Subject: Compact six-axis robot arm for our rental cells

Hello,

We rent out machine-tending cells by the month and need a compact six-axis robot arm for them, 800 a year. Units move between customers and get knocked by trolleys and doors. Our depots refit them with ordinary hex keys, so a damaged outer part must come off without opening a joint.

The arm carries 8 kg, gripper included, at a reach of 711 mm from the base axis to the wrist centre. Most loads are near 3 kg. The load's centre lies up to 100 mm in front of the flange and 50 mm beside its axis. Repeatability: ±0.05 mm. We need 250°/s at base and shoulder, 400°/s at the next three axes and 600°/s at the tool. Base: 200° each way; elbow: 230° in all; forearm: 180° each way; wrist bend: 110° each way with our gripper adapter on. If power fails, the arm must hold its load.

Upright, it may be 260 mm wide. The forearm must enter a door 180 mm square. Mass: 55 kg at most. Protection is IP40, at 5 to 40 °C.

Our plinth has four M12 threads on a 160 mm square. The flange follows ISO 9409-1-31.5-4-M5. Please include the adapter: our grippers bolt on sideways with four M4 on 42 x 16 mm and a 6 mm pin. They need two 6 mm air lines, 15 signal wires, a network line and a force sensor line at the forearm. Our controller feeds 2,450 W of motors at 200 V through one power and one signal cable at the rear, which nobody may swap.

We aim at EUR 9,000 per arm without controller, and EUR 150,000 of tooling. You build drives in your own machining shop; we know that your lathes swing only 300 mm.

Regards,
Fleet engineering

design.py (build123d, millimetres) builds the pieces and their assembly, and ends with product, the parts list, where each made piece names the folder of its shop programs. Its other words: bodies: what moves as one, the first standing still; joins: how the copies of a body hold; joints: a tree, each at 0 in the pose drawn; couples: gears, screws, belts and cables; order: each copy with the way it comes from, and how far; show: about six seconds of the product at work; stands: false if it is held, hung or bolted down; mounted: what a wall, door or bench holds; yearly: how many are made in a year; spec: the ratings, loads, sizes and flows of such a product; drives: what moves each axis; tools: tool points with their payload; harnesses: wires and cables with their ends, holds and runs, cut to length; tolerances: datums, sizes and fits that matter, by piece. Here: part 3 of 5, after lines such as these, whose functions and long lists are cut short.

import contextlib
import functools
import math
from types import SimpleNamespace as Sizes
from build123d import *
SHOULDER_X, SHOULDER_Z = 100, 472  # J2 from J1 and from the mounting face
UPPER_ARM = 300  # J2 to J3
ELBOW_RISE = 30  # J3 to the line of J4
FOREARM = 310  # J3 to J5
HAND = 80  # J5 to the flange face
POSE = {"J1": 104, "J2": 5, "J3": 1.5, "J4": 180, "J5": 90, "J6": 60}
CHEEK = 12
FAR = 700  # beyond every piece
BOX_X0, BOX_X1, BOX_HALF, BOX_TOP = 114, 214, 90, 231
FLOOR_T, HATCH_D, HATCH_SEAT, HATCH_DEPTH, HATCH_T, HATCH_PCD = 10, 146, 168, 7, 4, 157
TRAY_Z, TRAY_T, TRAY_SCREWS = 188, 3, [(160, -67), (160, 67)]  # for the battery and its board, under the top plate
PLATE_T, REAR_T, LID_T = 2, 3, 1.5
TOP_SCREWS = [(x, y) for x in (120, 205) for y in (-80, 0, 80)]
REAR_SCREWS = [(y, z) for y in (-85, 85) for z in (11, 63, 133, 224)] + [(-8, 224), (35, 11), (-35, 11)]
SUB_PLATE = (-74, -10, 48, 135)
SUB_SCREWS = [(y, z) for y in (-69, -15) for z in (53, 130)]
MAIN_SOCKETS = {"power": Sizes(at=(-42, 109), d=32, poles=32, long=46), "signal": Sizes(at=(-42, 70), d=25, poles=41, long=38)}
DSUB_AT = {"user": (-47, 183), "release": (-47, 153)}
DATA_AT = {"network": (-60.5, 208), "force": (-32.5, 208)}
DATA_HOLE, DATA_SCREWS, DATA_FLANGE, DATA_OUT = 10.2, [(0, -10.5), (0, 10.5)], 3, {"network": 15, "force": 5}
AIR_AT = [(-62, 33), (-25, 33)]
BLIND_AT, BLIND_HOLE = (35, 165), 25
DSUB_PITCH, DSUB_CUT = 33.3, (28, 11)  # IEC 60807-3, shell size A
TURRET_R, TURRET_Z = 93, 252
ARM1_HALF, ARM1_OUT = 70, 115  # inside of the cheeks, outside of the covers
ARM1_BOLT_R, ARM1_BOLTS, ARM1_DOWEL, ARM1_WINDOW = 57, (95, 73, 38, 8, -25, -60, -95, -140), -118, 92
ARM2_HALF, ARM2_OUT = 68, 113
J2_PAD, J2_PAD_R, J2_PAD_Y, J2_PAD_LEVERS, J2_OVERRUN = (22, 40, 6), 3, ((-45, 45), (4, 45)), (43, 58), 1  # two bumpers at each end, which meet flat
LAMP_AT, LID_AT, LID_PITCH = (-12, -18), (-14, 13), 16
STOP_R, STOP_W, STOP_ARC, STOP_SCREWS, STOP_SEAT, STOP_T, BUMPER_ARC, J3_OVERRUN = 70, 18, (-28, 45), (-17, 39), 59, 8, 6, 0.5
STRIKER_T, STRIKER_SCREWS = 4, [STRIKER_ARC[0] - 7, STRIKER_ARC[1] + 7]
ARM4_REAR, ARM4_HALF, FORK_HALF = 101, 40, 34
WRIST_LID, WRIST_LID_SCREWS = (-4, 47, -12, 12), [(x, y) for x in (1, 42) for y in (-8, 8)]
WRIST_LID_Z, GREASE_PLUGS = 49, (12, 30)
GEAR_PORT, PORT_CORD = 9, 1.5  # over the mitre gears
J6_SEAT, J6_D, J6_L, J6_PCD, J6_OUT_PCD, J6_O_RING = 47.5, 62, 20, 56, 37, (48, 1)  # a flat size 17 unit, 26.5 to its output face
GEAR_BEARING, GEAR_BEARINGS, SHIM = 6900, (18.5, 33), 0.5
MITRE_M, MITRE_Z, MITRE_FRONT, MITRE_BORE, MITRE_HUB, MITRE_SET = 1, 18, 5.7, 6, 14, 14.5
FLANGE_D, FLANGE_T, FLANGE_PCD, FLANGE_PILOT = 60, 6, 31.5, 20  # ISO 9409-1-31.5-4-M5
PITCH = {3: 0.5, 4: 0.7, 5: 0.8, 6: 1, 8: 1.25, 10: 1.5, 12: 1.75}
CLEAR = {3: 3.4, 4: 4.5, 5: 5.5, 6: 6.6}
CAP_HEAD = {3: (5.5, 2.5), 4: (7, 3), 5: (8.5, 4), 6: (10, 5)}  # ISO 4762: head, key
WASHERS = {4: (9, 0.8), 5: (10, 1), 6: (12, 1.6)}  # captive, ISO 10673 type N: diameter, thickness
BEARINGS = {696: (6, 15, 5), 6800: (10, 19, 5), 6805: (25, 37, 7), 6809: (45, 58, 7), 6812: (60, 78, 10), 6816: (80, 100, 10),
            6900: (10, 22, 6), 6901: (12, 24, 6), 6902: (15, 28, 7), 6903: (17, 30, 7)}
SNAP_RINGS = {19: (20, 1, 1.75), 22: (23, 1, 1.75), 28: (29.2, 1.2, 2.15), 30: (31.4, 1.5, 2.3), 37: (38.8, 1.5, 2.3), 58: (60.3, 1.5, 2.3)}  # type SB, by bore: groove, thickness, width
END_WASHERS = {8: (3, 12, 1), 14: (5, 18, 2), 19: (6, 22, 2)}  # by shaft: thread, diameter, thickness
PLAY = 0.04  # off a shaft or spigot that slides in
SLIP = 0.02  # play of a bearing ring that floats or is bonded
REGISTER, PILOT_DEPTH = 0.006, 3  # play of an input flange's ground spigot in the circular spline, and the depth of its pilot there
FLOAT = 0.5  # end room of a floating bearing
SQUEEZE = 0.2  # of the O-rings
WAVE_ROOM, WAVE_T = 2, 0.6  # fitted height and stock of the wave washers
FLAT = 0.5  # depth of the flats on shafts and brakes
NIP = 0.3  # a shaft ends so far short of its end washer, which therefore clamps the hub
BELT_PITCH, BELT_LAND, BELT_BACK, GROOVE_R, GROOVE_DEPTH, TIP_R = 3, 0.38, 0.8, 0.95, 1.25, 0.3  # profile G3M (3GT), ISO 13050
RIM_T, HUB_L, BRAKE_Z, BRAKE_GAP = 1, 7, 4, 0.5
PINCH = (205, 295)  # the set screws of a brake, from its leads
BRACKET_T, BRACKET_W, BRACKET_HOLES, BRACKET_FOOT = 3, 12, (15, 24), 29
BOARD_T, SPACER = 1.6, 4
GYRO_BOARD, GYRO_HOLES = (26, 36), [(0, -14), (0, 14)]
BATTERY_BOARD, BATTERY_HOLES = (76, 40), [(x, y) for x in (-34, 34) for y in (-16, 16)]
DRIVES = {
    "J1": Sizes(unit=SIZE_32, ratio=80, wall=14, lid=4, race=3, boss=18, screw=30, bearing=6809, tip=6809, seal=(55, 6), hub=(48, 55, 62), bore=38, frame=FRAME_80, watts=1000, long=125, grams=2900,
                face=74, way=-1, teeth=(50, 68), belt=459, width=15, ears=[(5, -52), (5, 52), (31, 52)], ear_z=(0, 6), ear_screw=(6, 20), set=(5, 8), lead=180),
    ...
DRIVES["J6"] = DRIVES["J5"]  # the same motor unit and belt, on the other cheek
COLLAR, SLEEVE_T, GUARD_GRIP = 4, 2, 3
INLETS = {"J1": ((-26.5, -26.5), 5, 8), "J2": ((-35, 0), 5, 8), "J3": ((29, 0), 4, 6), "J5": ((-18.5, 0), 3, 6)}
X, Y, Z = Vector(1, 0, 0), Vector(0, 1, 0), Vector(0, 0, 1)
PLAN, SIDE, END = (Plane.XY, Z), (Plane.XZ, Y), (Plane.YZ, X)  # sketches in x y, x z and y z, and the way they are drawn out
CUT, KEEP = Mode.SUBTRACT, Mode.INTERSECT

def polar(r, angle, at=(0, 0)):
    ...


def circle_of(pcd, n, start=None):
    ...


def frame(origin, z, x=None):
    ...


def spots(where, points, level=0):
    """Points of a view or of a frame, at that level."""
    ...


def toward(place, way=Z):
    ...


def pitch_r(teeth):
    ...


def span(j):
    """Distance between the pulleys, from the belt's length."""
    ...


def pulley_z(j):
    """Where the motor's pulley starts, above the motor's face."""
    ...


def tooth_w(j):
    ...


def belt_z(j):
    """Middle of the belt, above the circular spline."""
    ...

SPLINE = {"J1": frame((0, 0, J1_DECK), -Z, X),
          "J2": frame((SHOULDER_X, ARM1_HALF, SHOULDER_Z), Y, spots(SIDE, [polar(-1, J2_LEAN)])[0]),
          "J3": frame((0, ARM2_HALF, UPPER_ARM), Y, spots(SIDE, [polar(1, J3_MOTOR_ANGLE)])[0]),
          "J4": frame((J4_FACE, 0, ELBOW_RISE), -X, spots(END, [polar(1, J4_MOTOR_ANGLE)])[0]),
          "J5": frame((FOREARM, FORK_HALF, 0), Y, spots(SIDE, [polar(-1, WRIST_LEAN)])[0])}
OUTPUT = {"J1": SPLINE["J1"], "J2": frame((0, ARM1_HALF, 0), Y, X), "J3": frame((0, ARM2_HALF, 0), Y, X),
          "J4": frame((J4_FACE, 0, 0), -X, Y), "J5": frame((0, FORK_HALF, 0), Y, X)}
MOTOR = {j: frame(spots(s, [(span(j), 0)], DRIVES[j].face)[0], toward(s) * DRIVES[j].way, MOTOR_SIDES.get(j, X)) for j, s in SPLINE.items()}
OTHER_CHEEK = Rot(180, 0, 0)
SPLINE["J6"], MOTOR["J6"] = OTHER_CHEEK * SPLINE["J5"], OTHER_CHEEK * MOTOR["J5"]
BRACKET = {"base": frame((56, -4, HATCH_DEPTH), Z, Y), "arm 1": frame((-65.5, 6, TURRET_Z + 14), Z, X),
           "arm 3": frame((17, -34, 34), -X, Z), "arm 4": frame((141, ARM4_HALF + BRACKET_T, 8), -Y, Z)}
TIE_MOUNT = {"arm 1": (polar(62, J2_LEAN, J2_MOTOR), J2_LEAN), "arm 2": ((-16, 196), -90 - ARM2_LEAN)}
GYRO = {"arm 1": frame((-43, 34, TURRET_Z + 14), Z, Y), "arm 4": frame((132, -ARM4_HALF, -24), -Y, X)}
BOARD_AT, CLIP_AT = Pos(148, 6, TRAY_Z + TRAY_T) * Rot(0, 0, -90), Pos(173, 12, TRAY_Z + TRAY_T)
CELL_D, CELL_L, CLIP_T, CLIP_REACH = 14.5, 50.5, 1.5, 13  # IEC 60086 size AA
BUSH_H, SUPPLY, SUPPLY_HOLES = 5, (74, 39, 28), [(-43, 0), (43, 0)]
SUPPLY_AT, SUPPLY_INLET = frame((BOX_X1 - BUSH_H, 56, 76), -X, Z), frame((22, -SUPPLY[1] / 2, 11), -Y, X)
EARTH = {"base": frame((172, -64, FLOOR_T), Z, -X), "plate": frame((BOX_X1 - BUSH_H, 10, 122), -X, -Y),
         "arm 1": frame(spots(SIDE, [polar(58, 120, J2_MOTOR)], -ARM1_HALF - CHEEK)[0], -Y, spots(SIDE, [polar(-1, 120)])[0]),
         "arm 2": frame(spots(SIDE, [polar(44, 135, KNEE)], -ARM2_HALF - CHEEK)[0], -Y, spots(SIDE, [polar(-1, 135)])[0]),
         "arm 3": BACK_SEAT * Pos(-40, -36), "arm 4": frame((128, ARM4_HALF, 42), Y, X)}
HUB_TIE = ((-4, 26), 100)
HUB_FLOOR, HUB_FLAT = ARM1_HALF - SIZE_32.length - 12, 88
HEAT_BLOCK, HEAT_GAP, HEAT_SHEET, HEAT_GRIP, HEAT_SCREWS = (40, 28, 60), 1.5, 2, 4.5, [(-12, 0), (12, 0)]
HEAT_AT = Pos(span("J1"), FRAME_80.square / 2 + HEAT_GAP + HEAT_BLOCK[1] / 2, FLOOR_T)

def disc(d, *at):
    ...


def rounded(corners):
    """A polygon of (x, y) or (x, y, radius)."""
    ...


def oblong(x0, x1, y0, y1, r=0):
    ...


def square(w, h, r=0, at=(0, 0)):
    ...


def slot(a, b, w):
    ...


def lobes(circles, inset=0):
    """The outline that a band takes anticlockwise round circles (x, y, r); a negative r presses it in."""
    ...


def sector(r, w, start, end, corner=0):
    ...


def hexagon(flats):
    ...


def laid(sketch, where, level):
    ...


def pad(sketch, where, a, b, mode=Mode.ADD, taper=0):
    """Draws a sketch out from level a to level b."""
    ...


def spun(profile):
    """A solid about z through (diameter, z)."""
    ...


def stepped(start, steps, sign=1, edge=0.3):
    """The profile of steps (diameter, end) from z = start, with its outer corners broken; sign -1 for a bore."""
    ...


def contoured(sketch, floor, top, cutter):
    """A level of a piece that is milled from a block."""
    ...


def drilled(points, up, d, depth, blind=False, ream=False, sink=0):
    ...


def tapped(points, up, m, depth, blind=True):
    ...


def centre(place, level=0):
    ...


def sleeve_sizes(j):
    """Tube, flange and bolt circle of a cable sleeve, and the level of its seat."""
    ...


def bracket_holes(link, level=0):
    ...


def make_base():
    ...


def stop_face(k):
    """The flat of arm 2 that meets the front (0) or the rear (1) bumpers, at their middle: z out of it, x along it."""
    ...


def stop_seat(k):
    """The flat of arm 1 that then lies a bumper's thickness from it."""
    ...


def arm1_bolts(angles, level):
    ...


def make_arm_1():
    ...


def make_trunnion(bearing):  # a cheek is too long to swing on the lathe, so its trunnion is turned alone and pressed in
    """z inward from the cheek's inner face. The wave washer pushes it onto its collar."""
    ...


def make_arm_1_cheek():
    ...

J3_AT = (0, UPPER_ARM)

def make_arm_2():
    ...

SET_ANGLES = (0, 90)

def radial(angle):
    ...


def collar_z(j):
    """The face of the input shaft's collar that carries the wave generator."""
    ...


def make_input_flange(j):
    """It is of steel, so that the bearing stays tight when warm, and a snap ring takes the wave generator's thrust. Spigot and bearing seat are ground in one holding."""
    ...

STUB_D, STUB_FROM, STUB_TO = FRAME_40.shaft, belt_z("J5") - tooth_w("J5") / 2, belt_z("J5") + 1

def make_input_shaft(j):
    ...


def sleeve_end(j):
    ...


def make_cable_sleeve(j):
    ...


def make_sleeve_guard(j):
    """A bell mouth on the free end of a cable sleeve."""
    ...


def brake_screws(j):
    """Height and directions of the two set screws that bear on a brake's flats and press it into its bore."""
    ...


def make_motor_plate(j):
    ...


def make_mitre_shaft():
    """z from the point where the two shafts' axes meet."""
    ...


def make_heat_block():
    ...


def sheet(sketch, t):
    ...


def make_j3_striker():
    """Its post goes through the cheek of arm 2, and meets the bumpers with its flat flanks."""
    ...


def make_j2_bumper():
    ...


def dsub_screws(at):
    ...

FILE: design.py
def make_connector_plate():
    y0, y1, z0, z1 = SUB_PLATE
    with BuildPart() as p:
        with BuildSketch():
            add(oblong(-BOX_HALF, BOX_HALF, 4, BOX_TOP - 1, 2))
            add(disc(CLEAR[4], *REAR_SCREWS) + disc(DATA_HOLE, *DATA_AT.values()) + disc(12.2, *AIR_AT) + disc(BLIND_HOLE + 0.3, BLIND_AT), mode=CUT)
            add([square(*DSUB_CUT, 2, at) for at in DSUB_AT.values()] + [oblong(y0 + 11, y1 - 11, z0 + 5, z1 - 5, 6)], mode=CUT)
        extrude(amount=REAR_T)
        tapped(spots(PLAN, SUB_SCREWS + [s for at in DSUB_AT.values() for s in dsub_screws(at)], REAR_T), Z, 3, REAR_T, blind=False)
        tapped(spots(PLAN, [(y + across, z) for y, z in DATA_AT.values() for _, across in DATA_SCREWS], REAR_T), Z, 3, REAR_T, blind=False)
    return p.part


def socket_neck(d, play=0):
    return disc(d + 2 * play) & oblong(-FAR, d / 2 - 0.8 + play, -FAR, FAR)


def make_sub_plate():
    return sheet(oblong(*SUB_PLATE, 2) - disc(CLEAR[3], *SUB_SCREWS) - [Pos(*s.at) * socket_neck(s.d, 0.15) for s in MAIN_SOCKETS.values()], PLATE_T)


def make_top_plate():
    return sheet(oblong(BOX_X0 + 0.5, BOX_X1 - 2, 3 - BOX_HALF, BOX_HALF - 3, 3) - disc(CLEAR[4], *TOP_SCREWS), PLATE_T)


def make_bottom_cover():
    with BuildPart() as p:
        pad(disc(HATCH_SEAT - 1) - disc(CLEAR[4], *circle_of(HATCH_PCD, 4)), PLAN, 0, HATCH_T)
        tapped(bracket_holes("base", HATCH_T - HATCH_DEPTH), Z, 4, HATCH_T, blind=False)
    return p.part


def make_battery_tray():
    """Its narrow arms leave the bolts of the J1 motor free for setting the belt."""
    (x, y, _), (long, wide) = BOARD_AT.position, BATTERY_BOARD
    with BuildPart() as p:
        pad(oblong(x - wide / 2 - 0.5, CLIP_AT.position.X + 22, y - long / 2 - 1, y + long / 2 + 1, 3) + slot(*TRAY_SCREWS, 10) - disc(CLEAR[4], *TRAY_SCREWS), PLAN, 0, TRAY_T)
        tapped(spots(BOARD_AT, BATTERY_HOLES, -TRAY_Z) + centre(CLIP_AT, -TRAY_Z), Z, 3, TRAY_T, blind=False)
    return p.part


def make_elbow_service_lid():
    return sheet(square(LID_PITCH + 7, LID_PITCH + 7, 3) - disc(CLEAR[3], *circle_of(LID_PITCH * math.sqrt(2), 4)), LID_T)


def make_wrist_lid():
    with BuildPart() as p:
        contoured(oblong(*WRIST_LID, 3), PLATE_T, 0, 12)
        contoured(disc(GEAR_PORT - 0.3, (GREASE_PLUGS[0], 0)), 0, -4, 12)
        drilled(spots(PLAN, WRIST_LID_SCREWS), -Z, CLEAR[3], PLATE_T)
        drilled([(GREASE_PLUGS[1], 0, 0)], -Z, CLEAR[5], PLATE_T)
        tapped([(GREASE_PLUGS[0], 0, PLATE_T)], Z, 5, PLATE_T + 4, blind=False)
    return p.part


BASE_LEG, LONG_LEG, SHORT_LEG, FOREARM_LEG, TIE_WAIST, TIE_NOTCH = 34.5, 72, 46, 50.5, 7, 5
FINGER, FINGER_W, FINGER_TIE = 16, 10, 16  # a finger across the leg's end, and the place of the tie on it


def tie_notches(leg, finger):
    """The tie lies in a waist of the leg or of the finger, between two shoulders."""
    return [(FINGER_TIE, leg), (FINGER_TIE, leg - FINGER_W)] if finger else [(s * BRACKET_W / 2, leg - TIE_WAIST) for s in (-1, 1)]


def make_harness_bracket(leg, finger=0):
    t = BRACKET_T
    with BuildPart() as p:
        pad(rounded([(0, 0, 2 * t), (BRACKET_FOOT, 0), (BRACKET_FOOT, t), (t, t, t), (t, leg), (0, leg)]), SIDE, -BRACKET_W / 2, BRACKET_W / 2)
        pad(oblong(0, BRACKET_W / 2 + finger, leg - FINGER_W, leg), END, 0, t)
        pad(disc(CLEAR[4], *[(x, 0) for x in BRACKET_HOLES]), PLAN, 0, t, CUT)
        pad(disc(TIE_NOTCH, *tie_notches(leg, finger)), END, 0, t, CUT)
    return p.part


def make_gyro_board():
    return sheet(square(*GYRO_BOARD) - disc(3.2, *GYRO_HOLES), BOARD_T)


def make_battery_board():
    return sheet(square(*BATTERY_BOARD) - disc(3.2, *BATTERY_HOLES), BOARD_T)


# ---- Bought parts
def round_part(*profile):
    with BuildPart() as p:
        add(spun(list(profile)))
    return p.part


def make_ring(bore, outer, high):
    return round_part((bore, 0), (outer, 0), (outer, high), (bore, high))


def make_screw(standard, m, length):
    head, key = CAP_HEAD[m]
    top, key, profile = {"ISO4762": (m, key, [(m, 0), (head, 0), (head, 0.9 * m), (head - 0.2 * m, m)]),
                         "ISO7380": (0.55 * m, key - 0.5, [(m, 0), (1.9 * m, 0), (1.9 * m, 0.08 * m), (1.72 * m, 0.22 * m), (0.85 * m, 0.55 * m)]),
                         "ISO10642": (0, key - 0.5, [(m, -0.62 * m), (2.24 * m, 0)]),
                         "ISO4026": (0, m / 2, [(m, 0)])}[standard]
    with BuildPart() as p:
        add(spun([(0, -length), (0.78 * m, -length), (m, 0.12 * m - length), *profile, (0, top)]))
        pad(hexagon(key), PLAN, top, top - 0.45 * m, CUT)
    return p.part


def make_washer_screw(standard, m, length):
    wide, thick = WASHERS[m]
    with BuildPart() as p:
        add(Pos(0, 0, thick) * make_screw(standard, m, length))
        pad(disc(wide), PLAN, 0, thick)
    return p.part


def make_earth_screw(length):
    with BuildPart() as p:
        add(Pos(0, 0, 0.5) * make_screw("ISO7380", 4, length))
        pad(disc(8) - disc(1, *circle_of(8, 10)), PLAN, 0, 0.5)
    return p.part


def make_screw_lock():
    with BuildPart() as p:
        pad(hexagon(4.75), PLAN, 0, 6)
        pad(disc(3), PLAN, -5, 0)
        pad(disc(3), PLAN, 1.5, 6, CUT)
    return p.part


def make_snap_ring(bore):
    groove, thick, wide = SNAP_RINGS[bore]
    return sheet(sector((groove - wide) / 2, wide, 15, 345), thick)


def make_wave_washer(outer):
    """Four waves, drawn 0.2 into the seat and 0.2 into the bearing."""
    swing = WAVE_ROOM + 0.4 - WAVE_T
    section = lambda a: Rot(0, 0, a) * Pos(0, 0, swing * (1 - math.cos(math.radians(4 * a))) / 2 - 0.2) * laid(oblong(outer / 2 - 4.5, outer / 2 - 0.5, 0, WAVE_T), SIDE, 0)
    with BuildPart() as p:
        for start in range(0, 360, 90):
            loft([section(start + a) for a in range(0, 91, 15)])
    return p.part


def make_dowel(d, length):
    return round_part((0, 0), *stepped(0, [(d, length)], edge=0.5), (0, length))


def make_nut(m, flats, high):
    return sheet(hexagon(flats) - disc(m), high)


def make_bearing_ring(number, outer_ring, ridged):
    bore, outer, wide = BEARINGS[number]
    race, seat = bore + 0.32 * (outer - bore) + 0.5 * outer_ring, outer if outer_ring else bore
    ball = min(2, (outer - bore) / 7)
    balls = [(race, wide / 2 - ball), (race + 2 * ball, wide / 2), (race, wide / 2 + ball)] * ridged
    return round_part((seat, 0), (race, 0), *balls, (race, wide), (seat, wide))


def make_shaft_seal(bore, outer, wide):
    middle = (bore + outer) / 2
    return round_part((bore, 1), (bore + 1, 0.5), (middle - 1, 0.5), (middle - 1, wide - 1.2), (outer - 2, wide - 1.2), (outer - 2, 0), (outer, 0), (outer, wide), (bore + 2, wide), (bore, 2))


def make_o_ring(bore, cord):
    with BuildPart() as p:
        Torus((bore + cord) / 2, cord / 2)
    return p.part


def o_rings(u):
    """Bore and level of the O-rings in a reducer's two faces."""
    sunk_in = (0.5 - SQUEEZE) * u.cord
    return (u.pilot + 2, -sunk_in), (u.spline, sunk_in - u.length)


def o_ring_groove(u, k):
    bore, level = o_rings(u)[k]
    pad(disc(bore + 2.5 * u.cord) - disc(bore - 0.2 * u.cord), PLAN, level - u.cord / 2, level + u.cord / 2, CUT)


def spline_thread(u):
    return min(15, u.length - 7)


def make_circular_spline(u):
    """With the inner ring and the rollers of the crossed roller bearing."""
    low, race, roller = 4 - u.length, u.ring_h / 2 + 2 - u.length, u.ring_h / 5
    with BuildPart() as p:
        add(spun([(u.pilot, 0), (u.spline, 0), (u.spline, race + roller), (u.spline + 2 * roller, race), (u.spline, race - roller), (u.spline, low), (u.wave + 6, low),
                  (u.wave + 6, -0.45 * u.length), (u.wave + 1.8, -0.45 * u.length), (u.wave + 1.8, -PILOT_DEPTH), (u.pilot, -PILOT_DEPTH)]))
        pad(disc(u.m, *circle_of(u.pcd, 16)), PLAN, 0, -spline_thread(u), CUT)
        o_ring_groove(u, 0)
    return p.part


def make_flexspline(u):
    """The hat, with the outer ring of the crossed roller bearing."""
    low, race, roller, inner = -u.length, u.ring_h / 2 + 2 - u.length, u.ring_h / 5, u.spline + 0.3
    with BuildPart() as p:
        add(spun([(u.wave + 0.2, low), (u.ring - 1, low), (u.ring - PLAY, low + 0.5), (u.ring - PLAY, low + u.ring_h), (inner, low + u.ring_h), (inner, race + roller), (inner + 2 * roller, race),
                  (inner, race - roller), (inner, low + 3), (u.wave + 1.5, low + 3), (u.wave + 1.5, -PILOT_DEPTH - FLOAT), (u.wave + 0.2, -PILOT_DEPTH - FLOAT)]))
        pad(disc(CLEAR[u.m], *circle_of(u.ring_pcd, u.n)), PLAN, low, 0, CUT)
        o_ring_groove(u, 1)
    return p.part


def make_wave_generator(j):
    u, (bore, pcd, collar) = DRIVES[j].unit, DRIVES[j].hub
    low, seat, web = -COLLAR - u.wave / 6, collar_z(j), collar_z(j) - COLLAR
    well = [(collar + 1, seat), (collar + 1, -COLLAR)] * (seat < -COLLAR)
    with BuildPart() as p:
        add(spun([(bore, seat), *well, (u.wave - 6, -COLLAR), (u.wave - 6, -COLLAR - 1), (u.wave - 2, -COLLAR - 1), (u.wave - 2, -COLLAR), (u.wave, -COLLAR), (u.wave, low), (pcd + 7, low), (pcd + 7, web), (bore, web)]))
        pad(disc(CLEAR[3], *circle_of(pcd, 4)), PLAN, web, 0, CUT)
    return p.part


def flatted(d, play=0):
    return disc(d + 2 * play) & oblong(-d, d / 2 - FLAT + play, -d, d / 2 - FLAT + play)


def make_j6_reducer_housing():
    """z along J6 from J5, as for its output and wave generator."""
    front, (bore, cord) = J6_SEAT + J6_L, J6_O_RING
    with BuildPart() as p:
        add(spun([(42.8, J6_SEAT), (J6_D - 1, J6_SEAT), (J6_D - PLAY, J6_SEAT + 0.5), (J6_D - PLAY, front), (45.3, front), (45.3, front - 2), (48.3, front - 3.5),
                  (45.3, front - 5), (45.3, front - 8), (42.8, front - 8)]))
        pad(disc(CLEAR[3], *circle_of(J6_PCD, 10)), PLAN, J6_SEAT, front, CUT)
        pad(disc(bore + 2.5 * cord) - disc(bore - 0.2 * cord), PLAN, J6_SEAT, J6_SEAT + (1 - SQUEEZE) * cord, CUT)
    return p.part


def make_j6_reducer_output():
    front, face = J6_SEAT + J6_L, HAND - FLANGE_T
    with BuildPart() as p:
        add(spun([(0, front - 6), (41.2, front - 6), (41.2, J6_SEAT + 1), (42.5, J6_SEAT + 1), (42.5, front - 7), (45, front - 7), (45, front - 5), (48, front - 3.5), (45, front - 2), (45, face),
                  (FLANGE_PILOT - PLAY, face), (FLANGE_PILOT - PLAY, face + 2), (0, face + 2)]))
        pad(disc(3, *circle_of(J6_OUT_PCD, 8)), PLAN, face, face - 8, CUT)
    return p.part


def make_j6_wave_generator():
    back, floor, well = FORK_HALF + STUB_FROM, FORK_HALF + STUB_TO, END_WASHERS[STUB_D][1] + 1
    with BuildPart() as p:
        add(spun([(0, back), (18, back), (18, J6_SEAT + 1.5), (41, J6_SEAT + 1.5), (41, J6_SEAT + 7.5), (well, J6_SEAT + 7.5), (well, floor), (0, floor)]))
        pad(flatted(STUB_D), PLAN, back, floor, CUT)
    return p.part


def mitre_section():
    """Corners of a tooth space at the heel of a mitre gear whose apex is the origin."""
    pitch = MITRE_M * MITRE_Z / 2
    cone = pitch * math.sqrt(2)
    base = cone * math.cos(math.radians(20))
    involute = lambda r: math.tan(t := math.acos(min(base / r, 1))) - t
    half = lambda h: (cone + h) * math.tan((math.pi * MITRE_M / 4 + 0.01) / cone + involute(cone + h) - involute(cone))
    flank = [(h * MITRE_M, half(h * MITRE_M)) for h in (-1.2, -0.7, -0.35, 0, 0.4, 0.8, 1.2)]
    return [Vector(pitch + h / math.sqrt(2), w, pitch - h / math.sqrt(2)) for h, w in flank + [(h, -w) for h, w in flank[::-1]]]


def make_mitre_gear():
    pitch, rise, back = MITRE_M * MITRE_Z, MITRE_M / math.sqrt(2), GEAR_BEARINGS[0] - SHIM
    tip = (pitch + 2 * rise, pitch / 2 - rise)
    with BuildPart() as p:
        add(spun([(MITRE_BORE, MITRE_FRONT), (tip[0] * MITRE_FRONT / tip[1], MITRE_FRONT), tip, (MITRE_HUB, pitch - MITRE_HUB / 2), (MITRE_HUB, back), (MITRE_BORE, back)]))
        gap = Solid.make_loft([Wire.make_polygon([c * k for c in mitre_section()]) for k in (0.5, 1.15)], ruled=True)
        add([Rot(0, 0, k * 360 / MITRE_Z) * gap for k in range(MITRE_Z)], mode=CUT)
        set_holes(3, MITRE_SET)
    return p.part


def set_holes(m, level):
    for a in SET_ANGLES:
        pad(disc(m), frame(Z * level, radial(a)), 0, FAR, CUT)


def toothed(teeth):
    """The outline of a hobbed pulley: round grooves, the first on x, between lands with rounded tips."""
    r = pitch_r(teeth) - BELT_LAND
    root, under, apart = Vector(r - GROOVE_DEPTH + GROOVE_R, 0), r - TIP_R, GROOVE_R + TIP_R
    lean = math.degrees(math.acos((root.X ** 2 + under ** 2 - apart ** 2) / (2 * root.X * under)))
    tip = radial(lean) * under
    flank, crest = root + (tip - root) * GROOVE_R / apart, radial(lean) * r
    half = [flank, tip + (flank + crest - tip * 2).normalized() * TIP_R, crest]
    points = [*[Vector(q.X, -q.Y) for q in half[::-1]], root - X * GROOVE_R, *half, radial(180 / teeth) * r, radial(360 / teeth - lean) * r]
    arcs = [Edge.make_three_point_arc(*[q.rotate(Axis.Z, k * 360 / teeth) for q in points[n:n + 3]]) for k in range(teeth) for n in (0, 2, 4, 6)]
    return Face(Wire(arcs))


def washer_seat(shaft, level):
    """The bore with two flats of a pulley that an end screw clamps, and the well for the washer."""
    pad(flatted(shaft), PLAN, -FAR, level, CUT)
    pad(disc(END_WASHERS[shaft][1] + 1), PLAN, level, FAR, CUT)


def make_motor_pulley(j):
    """z from the motor's face."""
    d, low = DRIVES[j], pulley_z(j) + RIM_T
    with BuildPart() as p:
        pad(toothed(d.teeth[0]), PLAN, low, low + tooth_w(j))
        for level in (low - RIM_T, low + tooth_w(j)):
            pad(disc(round(2 * pitch_r(d.teeth[0])) + 3), PLAN, level, level + RIM_T)
        washer_seat(d.frame.shaft, d.frame.reach + NIP)
    return p.part


def pulley_hub(j):
    """Bore and diameter of the hub beside the teeth, and the level of its set screws."""
    bore = BEARINGS[DRIVES[j].bearing][0]
    return bore, bore + 2 * (DRIVES[j].set[1] - FLAT), belt_z(j) - tooth_w(j) / 2 - 3.2


def make_reducer_pulley(j):
    """z from the circular spline."""
    d, low = DRIVES[j], belt_z(j) - tooth_w(j) / 2
    with BuildPart() as p:
        pad(toothed(d.teeth[1]), PLAN, low, low + tooth_w(j))
        if d.set:
            bore, hub, level = pulley_hub(j)
            pad(disc(hub), PLAN, low - HUB_L, low)
            pad(disc(bore), PLAN, 0, FAR, CUT)
            set_holes(d.set[0], level)
        else:
            washer_seat(STUB_D, STUB_TO)
    return p.part


ENCODER_L = 22


def motor_flange(f):
    return f.screw - 7.5


def motor_sockets(j):
    """Mouths of the power and encoder sockets in the end cap: in its side at J1, in its end elsewhere."""
    d = DRIVES[j]
    if j == "J1":
        return [frame((4 - d.frame.square / 2, y, ENCODER_L - 8 - d.long), -X, Y) for y in (-11, 11)]
    return [frame((0, y, -d.long), -Z, X) for y in (-d.frame.square / 7, d.frame.square / 7)]


def make_motor_stator(j):
    f, back = DRIVES[j].frame, ENCODER_L - DRIVES[j].long
    with BuildPart() as p:
        pad(square(f.square, f.square, f.square / 8), PLAN, back, 0)
        pad(disc(f.pilot - PLAY), PLAN, 0, BRAKE_Z - 1.5)
        for x, y in circle_of(f.pcd, 4):
            pad(slot((x, y), (2 * x, 2 * y), CAP_HEAD[f.m][0] + 3), PLAN, back, -motor_flange(f), CUT)
        pad(disc(CLEAR[f.m], *circle_of(f.pcd, 4)) + disc(f.shoulder + 0.2), PLAN, back, BRAKE_Z, CUT)
        pad(disc(0.55 * f.square + 1), PLAN, back + 4, -8, CUT)
    return p.part


def make_motor_encoder(j):
    d = DRIVES[j]
    with BuildPart() as p:
        pad(square(d.frame.square - 8, d.frame.square - 8) & disc(d.frame.pcd - CAP_HEAD[d.frame.m][0] - 1), PLAN, -d.long, ENCODER_L - d.long)
        for mouth, size in zip(motor_sockets(j), ((16.4, 9) if d.watts > 100 else (13, 6.2), (14.4, 5))):
            pad(square(*size), mouth, 1, -7, CUT)
    return p.part


def make_motor_rotor(j):
    f, back = DRIVES[j].frame, ENCODER_L - DRIVES[j].long
    with BuildPart() as p:
        pad(disc(f.shoulder - SLIP), PLAN, back + 0.5, BRAKE_Z)  # the brake's hub stands on the end of this journal
        pad(disc(0.55 * f.square), PLAN, back + 4.3, -8.3)
        pad(flatted(f.shaft) & disc(f.shaft - SLIP), PLAN, BRAKE_Z, f.reach)
        pad(disc(END_WASHERS[f.shaft][0]), PLAN, f.reach, f.reach - 2.5 * END_WASHERS[f.shaft][0], CUT)
    return p.part


def make_brake_body(f):
    top, bore = BRAKE_Z + f.brake_l, f.shaft + 7
    with BuildPart() as p:
        add(spun([(bore, BRAKE_Z), (f.brake - 1, BRAKE_Z), (f.brake, BRAKE_Z + 0.5), (f.brake, top), (bore, top), (bore, top - 2), (f.brake - 5, top - 2), (f.brake - 5, top - 5), (bore, top - 5)]))
        for a in PINCH:
            pad(oblong(f.brake / 2 - FLAT, f.brake, -f.brake, f.brake), Rot(0, 0, a), 0, top, CUT)
    return p.part


def make_brake_hub(f):
    top, hub = BRAKE_Z + f.brake_l, f.shaft + 6
    with BuildPart() as p:
        pad(disc(hub), PLAN, BRAKE_Z, top + BRAKE_GAP)
        pad(disc(f.brake - 6), PLAN, top - 4.85, top - 2.15)
        pad(flatted(f.shaft), PLAN, 0, FAR, CUT)
    return p.part


def belt_turns(j):
    """Lean of the belt's runs, and the angle of a tooth on the reducer's pulley and on the motor's."""
    r2, r1 = map(pitch_r, DRIVES[j].teeth)
    lean = math.asin((r1 - r2) / span(j))
    return lean, math.pi / 2 - lean, math.pi / 2 - lean + span(j) * math.cos(lean) % BELT_PITCH / r2


def make_belt(j):
    """Round the reducer's pulley at the origin and the motor's on x."""
    d, c, lean = DRIVES[j], span(j), belt_turns(j)[0]
    r2, r1 = map(pitch_r, d.teeth)
    run, wrap = c * math.cos(lean), r2 * (math.pi - 2 * lean)

    def along(s, h):
        s %= d.belt
        if s < run:
            return (r1 + h) * math.sin(lean) + s * math.cos(lean), (r1 + h) * math.cos(lean) - s * math.sin(lean)
        if s < run + wrap:
            return polar(r2 + h, 90 - math.degrees(lean + (s - run) / r2), (c, 0))
        if s < 2 * run + wrap:
            x, y = along(2 * run + wrap - s, h)
            return x, -y
        return polar(r1 + h, math.degrees(lean - (s - 2 * run - wrap) / r1) - 90)

    tooth = [(-1, 0), (-0.5, 1.1), (0.5, 1.1), (1, 0)]
    inside = Wire.make_polygon([along(k * BELT_PITCH + u, -BELT_LAND - h) for k in range(d.belt // BELT_PITCH) for u, h in tooth])
    back = lobes([(0, 0, r1 + BELT_BACK), (c, 0, r2 + BELT_BACK)]).wire()
    with BuildPart() as p:
        pad(Face(back, [inside]), PLAN, -d.width / 2, d.width / 2)
    return p.part


def make_dsub(male, poles):
    """poles: of the header behind it."""
    shell = lambda grow: rounded([(s * (half + grow), y + math.copysign(grow, y), 2 + grow) for s, half, y in ((-1, 11.6, -4), (1, 11.6, -4), (1, 13, 4), (-1, 13, 4))])
    contacts = [(2.74 * (k - (n - 1) / 2), y) for n, y in ((8, 1.4), (7, -1.4)) for k in range(n)]
    with BuildPart() as p:
        pad(square(39.2, 12.5, 1) - disc(3.1, *dsub_screws((0, 0))), PLAN, 0, 1)
        pad(shell(0), PLAN, -8, 0)
        pad(shell(0.55) - shell(0.15) + disc(1, *contacts) if male else shell(0) - disc(1.2, *contacts), PLAN, 1, 7)
        pad(square(poles + 2.2, 5.4), PLAN, -8, -3.5, CUT)
    return p.part


def make_data_socket(out):
    with BuildPart() as p:
        pad(square(16, 19, 3) + slot(*DATA_SCREWS, 6.4) - disc(CLEAR[3], *DATA_SCREWS), PLAN, 0, DATA_FLANGE)
        pad(square(13, 15, 2), PLAN, 0, out)
        pad(disc(DATA_HOLE - 0.2), PLAN, -8, 0)
        pad(square(9, 12), PLAN, out, max(out - 10, 1), CUT)
        pad(square(10.1, 3), PLAN, -8, -5.5, CUT)
    return p.part


def make_main_socket(s):
    """It goes in from behind, and so stays on the cable unit when the plate is taken off."""
    with BuildPart() as p:
        pad(disc(s.d - 1), PLAN, -10, -PLATE_T)
        pad(disc(s.d + 6), PLAN, -PLATE_T - 2.5, -PLATE_T)
        pad(socket_neck(s.d), PLAN, -PLATE_T, 16)
        pad(disc(s.d - 5) - square(2, 3, at=(0, s.d / 2 - 2.5)), PLAN, 16, 6, CUT)  # with its key
    return p.part


def make_main_plug(s):
    with BuildPart() as p:
        add(spun([(0, 16), (s.d, 16), (s.d, 4), (s.d + 5, 4), (s.d + 6, 5), (s.d + 6, 18), (s.d - 2, 20), (s.d - 2, s.long - 5), (s.d - 10, s.long), (0, s.long)]))
        pad(disc(3, *circle_of(s.d + 7, 12)), PLAN, 6, 17, CUT)
        pad(hexagon(s.d - 1) & disc(s.d + 2), PLAN, 23, s.long - 7)  # the nut of its cable gland
        pad(disc(s.d - 5.3) - square(2.3, 3.3, at=(0, s.d / 2 - 2.5)), PLAN, 7, 16)
    return p.part


def make_air_union():
    with BuildPart() as p:
        add(spun([(6, -12), (12, -12), (12, 14), (9, 14), (9, 15), (12, 15), (12, 17), (6, 17), (6, 4), (4, 4), (4, 1), (6, 1)]))
        pad(hexagon(14) - disc(11), PLAN, 0, 5)
    return p.part


def make_air_elbow():
    with BuildPart() as p:
        pad(disc(12), PLAN, -9, 13)
        fillet(p.faces().sort_by(Axis.Z)[-1].edges(), 3)
        pad(hexagon(14), PLAN, 0, 2)
        pad(disc(10.6, (0, 7.5)), END, 0, 23)
        pad(disc(6, (0, 7.5)), END, 0, 23, CUT)
        pad(disc(6), PLAN, -9, 0, CUT)
        pad(disc(4), PLAN, 0, 8, CUT)
    return p.part


def make_blind_plug():
    return round_part((0, 4), (26, 3.5), (30, 2.5), (30, 0), (BLIND_HOLE, 0), (BLIND_HOLE, -8), (BLIND_HOLE - 5, -8), (BLIND_HOLE - 5, 1), (0, 1))


def make_lamp_holder():
    return round_part((0, -9), (10, -9), (10, 0), (17, 0), (17, 3), (0, 3))


def make_lamp_lens():
    with BuildPart() as p:
        pad(disc(15), PLAN, 3, 11, taper=6)
        fillet(p.faces().sort_by(Axis.Z)[-1].edges(), 3)
    return p.part


def make_tie_mount():
    with BuildPart() as p:
        pad(oblong(-6, 16, -5, 5, 2) - disc(CLEAR[4]), PLAN, 0, 2)
        pad(oblong(5, 15, 0, 6, 1) - oblong(7.3, 12.7, 2, 4), SIDE, -4, 4)
    return p.part


def make_brake_supply():
    with BuildPart() as p:
        pad(slot(*SUPPLY_HOLES, 10) - disc(CLEAR[4], *SUPPLY_HOLES), PLAN, 0, 2)
        pad(square(*SUPPLY[:2], 3), PLAN, 0, SUPPLY[2])
        pad(square(8.5, 9), SUPPLY_INLET, 0, -7, CUT)
    return p.part


def make_cell():
    return sheet(disc(CELL_D), CELL_L)


CELL_AT = (CLIP_REACH, CLIP_T + CELL_D / 2)


def make_cell_clip():
    with BuildPart() as p:
        pad((disc(CELL_D + 2 * CLIP_T, CELL_AT) & oblong(0, FAR, 0.5, CELL_AT[1] + 3)) + oblong(-4, CLIP_REACH + 4, 0, CLIP_T - 0.1) - disc(CELL_D, CELL_AT), SIDE, -8, 8)
        pad(disc(7), PLAN, 0, 2)
        pad(disc(CLEAR[3]), PLAN, 0, 2, CUT)
    return p.part


# ---- The product: every copy with its piece, body and place, in the order of assembly
LINK = {"base": Location()}
LINK["arm 1"] = Rot(0, 0, 180 + POSE["J1"])
LINK["arm 2"] = LINK["arm 1"] * Pos(SHOULDER_X, 0, SHOULDER_Z) * Rot(0, -POSE["J2"], 0)
LINK["arm 3"] = LINK["arm 2"] * Pos(0, 0, UPPER_ARM) * Rot(0, -POSE["J3"], 0)
LINK["arm 4"] = LINK["arm 3"] * Pos(0, 0, ELBOW_RISE) * Rot(POSE["J4"] - 180, 0, 0)
LINK["arm 5"] = LINK["arm 4"] * Pos(FOREARM, 0, 0) * Rot(0, POSE["J5"], 0)
J6_AXIS = LINK["arm 5"] * frame((0, 0, 0), X, Y)
LINK["flange"] = J6_AXIS * Rot(0, 0, 90 - POSE["J6"]) * Pos(0, 0, HAND)
A1, A2, A3, A4, A5, A6 = list(LINK.values())[1:]
CARRIER = dict(zip(POSE, ["base", "arm 1", "arm 2", "arm 3", "arm 4", "arm 4"]))  # the link that holds each motor
DRIVEN = dict(zip(POSE, list(LINK)[1:]))
REAR_PLATE = Plane.YZ.offset(BOX_X1).location

WHITE, COVER_WHITE, AMBER = "#e4e8ea paint", "#e4e8ea plastic", "#d9c66a rubber"
CAST, BAR, STAINLESS, SHAFT_STEEL = "aluminium A356", "aluminium 6061-T6", "stainless steel 304", "alloy steel 42CrMo4"
URETHANE = "TPU"  # 95 Shore A
SCREW_NAMES = {"ISO4762": "Cap screw", "ISO7380": "Button screw", "ISO10642": "Countersunk screw", "ISO4026": "Set screw"}
CAP, BUTTON, SUNK, SET = SCREW_NAMES
pieces, makers, places, bodies, joins, steps = {}, {}, {}, {link: [] for link in LINK}, [], [[]]


def made(name, material, finish, make, *args, **more):
    pieces[name], makers[name] = {"folder": name.lower().replace(" ", "_").replace("-", "_"), "material": material, "finish": finish, **more}, (make, args)
    return name


def bought(name, what, make, *args, **more):
    pieces[name], makers[name] = {"bought": what, **more}, (make, args)
    return name


def thread(d, pitch, start, end, male=True, at=(0, 0)):
    return {"male": male, "d": d, "pitch": pitch, "from": [*at, start], "to": [*at, end]}


def copy(name, body, place):
    places.setdefault(name, []).append(place)
    bodies.setdefault(body, []).append(f"{name}-{len(places[name])}")
    return bodies[body][-1]


def put(copies, way=None, travel=40, **more):
    steps[-1].append({"put": copies if isinstance(copies, list) else [copies], **({"from": list(way), "travel": travel} if way else {}), **more})
    return copies


@contextlib.contextmanager
def aside(name):
    steps.append([])
    yield
    group = steps.pop()
    steps[-1].append({"group": name, "steps": group})


def screw(standard, m, length, locked=False, washer=False):
    name = f"{SCREW_NAMES[standard]} M{m}x{length}"
    if washer:
        tip = WASHERS[m][1] - length
        return bought(f"{name} with washer", f"{SCREW_NAMES[standard].lower()} M{m}x{length}, class 12.9, with captive washer", make_washer_screw, standard, m, length,
                      material="alloy steel", finish="blackened steel", grams=round(m * m * (length + 3 * m) / 185), threads=[thread(m, PITCH[m], min(0, tip + 2 * m + 12), tip)])
    return bought(name + ", thread lock" * locked, f"{standard} M{m}x{length}", make_screw, standard, m, length, finish="zinc steel" if standard == BUTTON else "blackened steel")


def screws(standard, m, length, body, place, points, level, travel=2, **kind):
    """Screws that bear at that level of a frame, and come from its +z."""
    return put([copy(screw(standard, m, length, **kind), body, place * Pos(*p, level)) for p in points], toward(place), length + travel)


def earth_screw(name, link, length=8, travel=2):
    place = LINK[link] * EARTH[name] * Pos(0, 0, 0.8)
    part = bought(f"Earth screw M4x{length}", f"button screw M4x{length} with captive toothed lock washer", make_earth_screw, length, material="steel", finish="zinc steel", grams=1.5,
                  threads=[thread(4, PITCH[4], 0, 0.5 - length)])
    earths[name] = put(copy(part, link, place), toward(place), length + travel)


def set_screws(m, length, body, place, angles, tip, level):
    for a in angles:
        put(copy(screw(SET, m, length, locked=True), body, place * frame(radial(a) * (tip + length) + Z * level, radial(a))), toward(place, radial(a)), length + 12)


def set_threads(m, bore, hub, level):
    return [{"male": False, "d": m, "pitch": PITCH[m], "from": [*polar(hub / 2, a), level], "to": [*polar(bore / 2, a), level]} for a in SET_ANGLES]


def end_screw(shaft, body, place, level, travel=2):
    """It clamps a hub against the shaft's shoulder, through a washer: friction carries the torque, and the flats back it up."""
    m, wide, thick = END_WASHERS[shaft]
    washer = bought(f"End washer M{m}", f"hardened large washer {CLEAR[m]} x {wide} x {thick}", make_ring, CLEAR[m], wide, thick, material="steel", finish="zinc steel", grams=round(wide * wide * thick / 180, 1))
    put(copy(washer, body, place * Pos(0, 0, level)), toward(place))
    screws(BUTTON, m, {3: 6, 5: 12, 6: 16}[m], body, place, [(0, 0)], level + thick, travel, locked=True)


def snap_ring(bore, link, place, way):
    ring = bought(f"Snap ring {bore}", f"internal snap ring SB {bore}", make_snap_ring, bore, material="spring steel", finish="blackened steel", grams=round(math.prod(SNAP_RINGS[bore]) * 0.02, 1), flexible=True)
    return put(copy(ring, link, place), way)


def shim(bore, outer, body, place, way):
    name = bought(f"Shim {bore}x{outer}", f"shim ring DIN 988 {bore} x {outer}, chosen from 0.3 to 0.7 thick", make_ring, bore + 0.1, outer - 0.1, SHIM, material="steel", finish="steel",
                  grams=round((outer ** 2 - bore ** 2) * SHIM * 0.006, 2))
    put(copy(name, body, place), way)


def shaft_seal(j, link, housing):
    d, place = DRIVES[j], spline_at(j)
    size, compound = (BEARINGS[d.bearing][0], *d.seal), "FKM" if j == "J1" else "NBR"  # the lip runs at 10.4 m/s at J1, and under 5 elsewhere
    seal = bought("Wrist shaft seal" if j > "J4" else f"{j} shaft seal", "shaft seal {} x {} x {}, {}".format(*size, compound), make_shaft_seal, *size, material=f"rubber {compound}", finish="black rubber",
                  grams=round(size[1] * size[2] / 30))
    joins.append([put(copy(seal, link, place * Pos(0, 0, d.boss - d.seal[1])), toward(place)), housing, "press"])


def left(link):
    """A frame for side-view points (x, -z) whose z points to the link's left."""
    return link * frame((0, 0, 0), Y, X)


def right(link):
    return link * frame((0, 0, 0), -Y, X)


def upended(points):
    return [(x, -y) for x, y in points]


def bearing(number, place, inner_body, outer_body, way, kind=None):
    bore, outer, wide = BEARINGS[number]
    grams, name = math.pi / 4 * (outer ** 2 - bore ** 2) * wide * 0.0055, f"{kind.capitalize()} bearing" if kind and bore <= 25 else "Bearing"
    kind = "sealed" if bore > 25 else kind
    rings = []
    for k, (ring, body) in enumerate((("inner", inner_body), ("outer", outer_body))):
        what = f"{kind} deep groove ball bearing {number}, {bore} x {outer} x {wide}" if kind else f"BEARING {number}"
        more = dict(material="bearing steel", finish="ground steel", grams=round(grams * (0.35 + 0.3 * k))) if kind else {}
        rings.append(copy(bought(f"{name} {number} {ring} ring", what, make_bearing_ring, number, k, bool(kind), **more), body, place))
    return put(rings, way)


def seated(rings, inner=None, outer=None):
    """The seat and join of each ring; one without floats on its seat. Glue is retaining compound."""
    joins.extend([ring, *seat] for ring, seat in zip(rings, (inner, outer)) if seat)


def clocked(j, driven, near=-45):
    """The turn of a pulley at which its grooves take the belt's teeth, with its set screws near a direction."""
    step, tooth = 360 / DRIVES[j].teeth[driven], math.degrees(belt_turns(j)[2 - driven])
    return Rot(0, 0, tooth + step * round((near - tooth) / step))


def spline_at(j):
    return LINK[CARRIER[j]] * SPLINE[j]


def reducer_part(j, part, k, make, arg, **more):
    d = DRIVES[j]
    what = f"strain wave reducer size {d.unit.size}, {d.ratio} to 1, {d.unit.kind} hat unit {d.unit.ring} x {d.unit.length} with crossed roller bearing" + ", hollow" * bool(d.bore)
    return bought(f"{j} {part}", what, make, arg, material="alloy steel", finish="ground steel", grams=d.unit.grams[k], **more)


def o_ring_size(bore, cord):
    return bought(f"O-ring {bore}x{cord}", f"ORING {bore}x{cord}", make_o_ring, bore, cord)


def o_ring(j, k, body, place):
    u = DRIVES[j].unit
    bore, level = o_rings(u)[k]
    return copy(o_ring_size(bore, u.cord), body, place * Pos(0, 0, level))


def fit_reducer(j):
    """Sleeve and reducer go into the driven link."""
    d, link = DRIVES[j], DRIVEN[j]
    u, place = d.unit, LINK[link] * OUTPUT[j]
    up = toward(place)
    if d.bore:
        _, _, pcd, seat = sleeve_sizes(j)
        put(copy(made(f"{j} cable sleeve", BAR, "dark grey ptfe", make_cable_sleeve, j), link, place), up)
        screws(BUTTON, 3, 8, link, place, circle_of(pcd, 4), seat + SLEEVE_T, locked=True)
    put(o_ring(j, 1, link, place), up, 110)
    threads = [thread(u.m, PITCH[u.m], 0, -spline_thread(u), False, p) for p in circle_of(u.pcd, 16)]
    put([copy(reducer_part(j, "flexspline", 1, make_flexspline, u), link, place), copy(reducer_part(j, "circular spline", 0, make_circular_spline, u, threads=threads), CARRIER[j], spline_at(j))], up, 110)
    screws(CAP, u.m, u.screw, link, place, circle_of(u.ring_pcd, u.n), u.ring_h - u.length)
    put(o_ring(j, 0, CARRIER[j], spline_at(j)), up, 70)

def pulley(name, j, driven, make, detail, **more):
    teeth, wide = DRIVES[j].teeth[driven], DRIVES[j].width
    bore = BEARINGS[DRIVES[j].bearing][0] if driven else DRIVES[j].frame.shaft
    grams = math.pi * ((pitch_r(teeth) - 1) ** 2 - bore ** 2 / 4) * (wide + 4) * 0.0027
    return bought(name, f"timing pulley 3GT, {teeth} hobbed teeth, for a belt {wide} wide, hard anodised, {detail}", make, j, material="aluminium", finish="aluminium", grams=round(grams), **more)


def fit_pulley(j, place):
    d, body = DRIVES[j], f"{j} input"
    if d.set:
        bore, hub, level = pulley_hub(j)
        put(copy(pulley(f"{j} pulley", j, 1, make_reducer_pulley, f"with hub, bore {bore} H7", threads=set_threads(d.set[0], bore, hub, level)), body, place), toward(place), 35)
        set_screws(*d.set, body, place, SET_ANGLES, bore / 2 - FLAT, level)
    else:
        put(copy(pulley("Wrist pulley", "J5", 1, make_reducer_pulley, f"bore {STUB_D} with two flats"), body, place), toward(place), 30)
        end_screw(STUB_D, body, place, STUB_TO)


def close_reducer(j):
    """Input shaft with wave generator and floating tip bearing, flange with the fixed bearing, bolt circle and pulley."""
    d, link, body, fixed = DRIVES[j], CARRIER[j], f"{j} input", spline_at(j)
    place, up, top = fixed * clocked(j, 1), toward(fixed), d.wall + d.lid
    with aside(f"{j} input"):
        shaft = put(copy(made(f"{j} input shaft", SHAFT_STEEL, "steel", make_input_shaft, j), body, place))
        joins.append([put(copy(reducer_part(j, "wave generator", 2, make_wave_generator, j), body, place), -up, 60), shaft, "press"])
        screws(CAP, 3, 8, body, place * OTHER_CHEEK, circle_of(d.hub[1], 4), COLLAR - collar_z(j), locked=True)
        seated(bearing(d.tip, fixed * Pos(0, 0, 2 - d.unit.length - BEARINGS[d.tip][2]), body, DRIVEN[j], -up, "sealed" if d.bore else None), (shaft, "press"))  # its seals shut a hollow shaft's bore
    put(f"@{j} input", up, 130 if d.bore else 80)
    put(o_ring(j, 0, link, fixed * Pos(0, 0, d.wall)), up, 60)
    with aside(f"{j} flange"):
        outer = BEARINGS[d.bearing][1]
        flange = put(copy(made(f"{j} input flange", "steel C45", "blackened steel", make_input_flange, j), link, fixed))
        seated(bearing(d.bearing, fixed * Pos(0, 0, d.race), body, link, -up), (shaft, "glue"), (flange, "press"))
        joins.append([snap_ring(outer, link, fixed * Pos(0, 0, d.race - SNAP_RINGS[outer][1]), -up), flange, "snap"])
        if not d.bore:
            screws(SET, *INLETS[j][1:], link, fixed, INLETS[j][:1], top, locked=True)
        shaft_seal(j, link, flange)
    put(f"@{j} flange", up, 60)
    screws(SUNK if j == "J5" else CAP, d.unit.m, d.screw, link, fixed, circle_of(d.unit.pcd, 16), top, washer=d.unit.m == 5)
    fit_pulley(j, place)
    if d.bore:
        guard = made(f"{j} sleeve guard", BAR, "dark grey ptfe", make_sleeve_guard, j)
        joins.append([put(copy(guard, DRIVEN[j], fixed * Pos(0, 0, sleeve_end(j))), up), f"{j} cable sleeve-1", "glue"])


motor_units, tie_mounts, earths = {}, {}, {}


def fit_motor(j, **way):
    """Motor, plate, brake and pulley are built aside; the unit is bolted through its slots, and the belt laid on."""
    d, link, body = DRIVES[j], CARRIER[j], f"{j} rotor"
    f, place, like = d.frame, LINK[link] * MOTOR[j], min(j, "J4")
    up, size = toward(place), f"{d.watts} W"
    rotor = frame(place.position, up, toward(spline_at(j) * clocked(j, 0), X))
    motor = f"AC servo motor {size}, 200 V, {d.watts / 314:.2f} N m, 6000 rpm, {f.square} mm frame, shaft {f.shaft} x {f.reach} with a shoulder of {f.shoulder}, two flats and a tapped end, with 17-bit absolute encoder"
    brake = f"spring-applied brake {f.holds} N m, 24 V, {f.brake} x {f.brake_l} with two flats, bore {f.shaft}"
    part = lambda name, make, share, finish, **more: bought(f"Motor {size} {name}", motor, make, like, material="steel", finish=finish, grams=round(d.grams * share), **more)
    m = END_WASHERS[f.shaft][0]
    with aside(f"{j} motor unit"):
        stator, encoder, shaft = put([copy(part("stator", make_motor_stator, 0.68, "black paint"), link, place), copy(part("encoder", make_motor_encoder, 0.07, "black plastic"), link, place),
                                      copy(part("rotor", make_motor_rotor, 0.25, "steel", threads=[thread(m, PITCH[m], f.reach, f.reach - 2.5 * m, False)]), body, rotor)])
        put(copy(made("Wrist motor plate" if j > "J4" else f"{j} motor plate", BAR, "aluminium", make_motor_plate, min(j, "J5")), link, place), up, 60)
        screws(CAP, f.m, f.screw, link, place * OTHER_CHEEK, circle_of(f.pcd, 4), motor_flange(f))
        coil, hub = put([copy(bought(f"Brake {f.brake} body", brake, make_brake_body, f, material="steel", finish="zinc steel", grams=round(0.85 * f.brake_g)), link, place * Rot(0, 0, d.lead)),
                         copy(bought(f"Brake {f.brake} hub", brake, make_brake_hub, f, material="steel", finish="steel", grams=round(0.15 * f.brake_g)), body, rotor)], up, 60)
        level, angles = brake_screws(j)
        set_screws(*f.set, link, place, angles, f.brake / 2 - FLAT, level)
        wheel = put(copy(pulley(f"Motor pulley {d.teeth[0]}", like, 0, make_motor_pulley, f"with rims, bore {f.shaft} with two flats"), body, rotor), up, 30)
        end_screw(f.shaft, body, rotor, f.reach + NIP)
    put(f"@{j} motor unit", **(way or dict(way=up, travel=150)))
    if j == "J4":
        screws(CAP, *d.ear_screw, link, place * OTHER_CHEEK, upended(d.ears), 0, washer=True)
    else:
        screws(BUTTON if j == "J3" else CAP, *d.ear_screw, link, place, d.ears, d.ear_z[1], washer=True)  # the belt of J3 runs over one head
    what = f"timing belt 3GT, 3 mm pitch, glass cords, {d.width} wide, endless, {d.belt} long"
    belt = bought("Wrist belt" if j > "J4" else f"{j} belt", what, make_belt, j, material="rubber", finish="black rubber", grams=round(d.belt * d.width / 450, 1), flexible=True)
    belt = put(copy(belt, link, spline_at(j) * Pos(0, 0, belt_z(j))), in_place="wound")  # endless, slipped over the pulleys while the motor plate is slack
    motor_units[j] = Sizes(stator=stator, encoder=encoder, rotor=shaft, brake=coil, pulley=wheel, belt=belt, place=place)


def fit_cheek(j, number, half, make, bolts, dowel, m, length):
    """The wave washer in the driven link, then the loose cheek with its trunnion and the support bearing."""
    link, (_, outer, wide) = CARRIER[j], BEARINGS[number]
    seat, side = right(LINK[DRIVEN[j]]) * Pos(0, 0, half - 1 - wide), right(LINK[link])
    out = toward(side)
    washer = bought(f"{j} wave washer", f"wave washer {outer - 9} x {outer - 1} x {WAVE_T}, 5 high when free", make_wave_washer, outer, material="spring steel", finish="blackened steel",
                    grams=round(outer / 20), flexible=True)
    put(copy(washer, DRIVEN[j], seat * Pos(0, 0, -WAVE_ROOM)), out)
    joins.append([put(copy(DOWEL, link, side * Pos(dowel.X, dowel.Z, half - 6)), out), f"{link.capitalize()}-1", "press"])
    with aside(f"{j} support"):
        cheek = put(copy(made(f"{link.capitalize()} cheek", CAST, WHITE, make), link, LINK[link]))
        trunnion = put(copy(made(f"{j} trunnion", BAR, "aluminium", make_trunnion, number), link, seat * Pos(0, 0, 1 + wide) * OTHER_CHEEK), -out)
        joins.append([trunnion, cheek, "press"])
        seated(bearing(number, seat, link, DRIVEN[j], -out), (trunnion, "press"))
    put(f"@{j} support", out)
    screws(CAP, m, length, link, side, [(p.X, p.Z) for p in bolts], half + CHEEK)
    earth_screw(link, link)
    at, angle = TIE_MOUNT[link]
    fit_tie_mount(f"{link} cheek", link, side * Pos(*at, half + CHEEK) * Rot(0, 0, angle))


def fit_j2_bumpers(link, place, across):
    for y in across:
        joins.append([put(copy(made("J2 bumper", URETHANE, AMBER, make_j2_bumper), link, place * Pos(0, y, 0)), toward(place)), f"{link.capitalize()}-1", "glue"])


def fit_tie_mount(name, link, place):
    tie_mounts[name] = put(copy(TIE_BASE, link, place), toward(place), 110), place
    screws(BUTTON, 4, 8, link, place, [(0, 0)], 2, travel=110)


def fit_gear_shaft(body, place, hand, link, kind):
    """The shim behind the gear sets the mesh. The inner bearing is sealed, which keeps the gears' grease out of the J6 reducer; the outer one is open only where it runs in that reducer's grease."""
    up, (inner, outer) = toward(place), GEAR_BEARINGS
    what = f"spiral mitre gear, module {MITRE_M}, {MITRE_Z} teeth, {hand} hand, hardened and ground, bore {MITRE_BORE}"
    with aside(f"{body} set"):
        shaft = put(copy(made("Mitre shaft", SHAFT_STEEL, "steel", make_mitre_shaft), body, place))
        seated(bearing(GEAR_BEARING, place * Pos(0, 0, inner), body, "arm 5", -up, "sealed"), (shaft, "press"))
        seated(bearing(GEAR_BEARING, place * Pos(0, 0, outer), body, link, up, kind), (shaft, "press"))
        shim(MITRE_BORE, 2 * MITRE_BORE, body, place * Pos(0, 0, inner - SHIM), -up)
        gear = bought(f"Mitre gear {hand}", what, make_mitre_gear, material="alloy steel", finish="ground steel", grams=14, threads=set_threads(3, MITRE_BORE, MITRE_HUB, MITRE_SET))
        put(copy(gear, body, place), -up)
        set_screws(3, 4, body, place, SET_ANGLES, MITRE_BORE / 2 - FLAT, MITRE_SET)
    put(f"@{body} set", up, 80)


def fit_bracket(link, kind, length):
    place = LINK[link] * BRACKET[link]
    sizes = {"Base": (BASE_LEG, FINGER), "Long": (LONG_LEG,), "Short": (SHORT_LEG,), "Forearm": (FOREARM_LEG, FINGER)}[kind]
    head = place * Pos(0, 0, BRACKET_T) if link != "arm 4" else place * OTHER_CHEEK
    bracket = put(copy(made(f"{kind} harness bracket", STAINLESS, "stainless steel", make_harness_bracket, *sizes), link, place), toward(head), 120)
    screws(BUTTON, 4, length, link, head, [(x, 0) for x in BRACKET_HOLES], 0)
    return bracket


def fit_board(name, link, place, holes, length, **way):
    spacer = bought("Board spacer", f"nylon spacer sleeve 3.2 x 6 x {SPACER}", make_ring, 3.2, 6, SPACER, material="PA6", finish="white plastic", grams=0.1)
    put([copy(spacer, link, place * Pos(*p)) for p in holes], toward(place), 160)
    put(copy(name, link, place * Pos(0, 0, SPACER)), **(way or dict(way=toward(place))))
    screws(BUTTON, 3, length, link, place, holes, SPACER + BOARD_T, travel=160)


def fit_through(name, place, nut):
    """A union or plug through the connector plate, and its nut behind."""
    put(copy(name, "base", place), toward(place))
    put(copy(nut, "base", place * OTHER_CHEEK * Pos(0, 0, REAR_T)), -toward(place), 14)


def fit_dsub(name, link, place):
    part = put(copy(DSUBS[name], link, place), toward(place))
    put([copy(SCREW_LOCK, link, place * Pos(*p, 1)) for p in dsub_screws((0, 0))], toward(place), 8)
    return part


def fit_data_socket(name, link, place, length, **way):
    what = f"shielded 8-pole {name} socket for a panel, with flange, and an SH header behind"
    part = put(copy(bought(f"{name.capitalize()} socket", what, make_data_socket, DATA_OUT[name], material="PA6", finish="black plastic", grams=8), link, place), **(way or dict(way=toward(place))))
    screws(BUTTON, 3, length, link, place, DATA_SCREWS, DATA_FLANGE)
    return part


DOWEL = bought("Dowel 5x12", "ISO2338 5x12", make_dowel, 5, 12)
TIE_BASE = bought("Tie mount", "screw-down cable tie mount, M4", make_tie_mount, material="PA6", finish="white plastic", grams=1)
# The user lines come in on pins and the brake release on sockets, with headers of two sizes behind: neither cable fits the other port, outside or inside
DSUB_POLES = {"user": 16, "release": 8, "hand user": 16}
DSUBS = {name: bought(title, f"D-sub 15 {'male' if male else 'female'} panel connector with a {DSUB_POLES[name]}-pole PHD header behind", make_dsub, male, DSUB_POLES[name], material="steel", finish="nickel", grams=9)
         for name, title, male in (("user", "User D-sub inlet", True), ("release", "Brake release socket", False), ("hand user", "D-sub socket", False))}
SCREW_LOCK = bought("D-sub screw lock", "female screw lock for a D-sub socket, M3", make_screw_lock, material="brass", finish="nickel", grams=1,
                    threads=[thread(3, PITCH[3], 0, -5), thread(3, PITCH[3], 6, 1.5, False)])
NUTS = {m: bought(f"Panel nut M{m}", f"panel nut M{m} x {pitch}", make_nut, m, flats, high, material="brass", finish="nickel", grams=grams, threads=[thread(m, pitch, 0, high, False)])
        for m, pitch, flats, high, grams in ((12, 1, 15, 3, 2), (25, 1.5, 29, 3.5, 7), (32, 1.5, 36, 3.5, 9))}
GYRO_PCB = made("Gyro board", "FR4", "green", make_gyro_board)

# Base and J1
put(copy(made("Base", CAST, WHITE, make_base), "base", Location()))
with aside("shoulder"):
    put(copy(made("Arm 1", CAST, WHITE, make_arm_1), "arm 1", A1))
    fit_reducer("J1")
    screws(SET, *INLETS["J1"][1:], "arm 1", A1, INLETS["J1"][:1], TURRET_Z + 14, travel=160, locked=True)
put("@shoulder", Z, 120)
close_reducer("J1")
fit_motor("J1", path=[[0, 0, 7], [140, 0, 0]])
with aside("heat block"):
    block = put(copy(made("Heat block", BAR, "aluminium", make_heat_block), "base", HEAT_AT))
    thermal = bought("Thermal sheet", f"self-adhesive silicone thermal gap pad 40 x 34 x {HEAT_SHEET}", sheet, square(HEAT_BLOCK[0], 34), HEAT_SHEET, material="silicone", finish="grey rubber", grams=5)
    joins.append([put(copy(thermal, "base", HEAT_AT * frame((0, -HEAT_BLOCK[1] / 2, HEAT_BLOCK[2] - 17), -Y, X)), -Y), block, "glue"])
put("@heat block", path=[[0, 0, 14], [120, 0, 0]])
screws(CAP, 5, 16, "base", HEAT_AT * OTHER_CHEEK, HEAT_SCREWS, HEAT_GRIP)
earth_screw("base", "base", travel=230)
CELL = CLIP_AT * frame((CELL_AT[0], -CELL_L / 2, CELL_AT[1]), Y, X)
with aside("battery tray"):
    put(copy(made("Battery tray", STAINLESS, "stainless steel", make_battery_tray), "base", Pos(0, 0, TRAY_Z)))
    fit_board(made("Battery board", "FR4", "green", make_battery_board), "base", BOARD_AT, BATTERY_HOLES, 10)
    clip = put(copy(bought("Cell clip", "screw-down nylon clip for an AA cell", make_cell_clip, material="PA6", finish="white plastic", grams=1, flexible=True), "base", CLIP_AT), Z)
    screws(BUTTON, 3, 5, "base", CLIP_AT, [(0, 0)], 2)
    cell = bought("Backup battery", "primary lithium cell ER14505, 3.6 V, with lead and plug", make_cell, material="steel", finish="purple plastic", grams=19)
    joins.append([put(copy(cell, "base", CELL), Z), clip, "snap"])
put("@battery tray", Z, 50)
screws(BUTTON, 4, 10, "base", Location(), TRAY_SCREWS, TRAY_Z + TRAY_T, travel=45)
brackets = {"arm 1": fit_bracket("arm 1", "Long", 10)}
fit_board(GYRO_PCB, "arm 1", A1 * GYRO["arm 1"], GYRO_HOLES, 12, path=[list(toward(A1, Vector(move))) for move in ((0, -8, 10), (0, 0, 160))])

# J2
with aside("upper arm"):
    put(copy(made("Arm 2", CAST, WHITE, make_arm_2), "arm 2", A2))
    fit_reducer("J2")
    fit_tie_mount("hub", "arm 2", right(A2) * Pos(*HUB_TIE[0], -HUB_FLOOR) * Rot(0, 0, HUB_TIE[1]))
    put(copy(made("J3 striker", "steel C45", "blackened steel", make_j3_striker), "arm 2", right(A2) * Pos(*J3_AT, -ARM2_HALF - CHEEK)), toward(A2, Y))
    screws(CAP, 5, 16, "arm 2", left(A2), upended([polar(STOP_R, a, J3_AT) for a in STRIKER_SCREWS]), ARM2_HALF + CHEEK + STRIKER_T, locked=True)
    fit_j2_bumpers("arm 2", A2 * stop_face(1), J2_PAD_Y[1])
fit_j2_bumpers("arm 1", A1 * stop_seat(0), J2_PAD_Y[0])
put("@upper arm", toward(A1, -Y), 200)
close_reducer("J2")
fit_motor("J2")
fit_cheek("J2", 6816, ARM1_HALF, make_arm_1_cheek, arm1_bolts(ARM1_BOLTS, 0), *arm1_bolts([ARM1_DOWEL], 0), 6, 25)
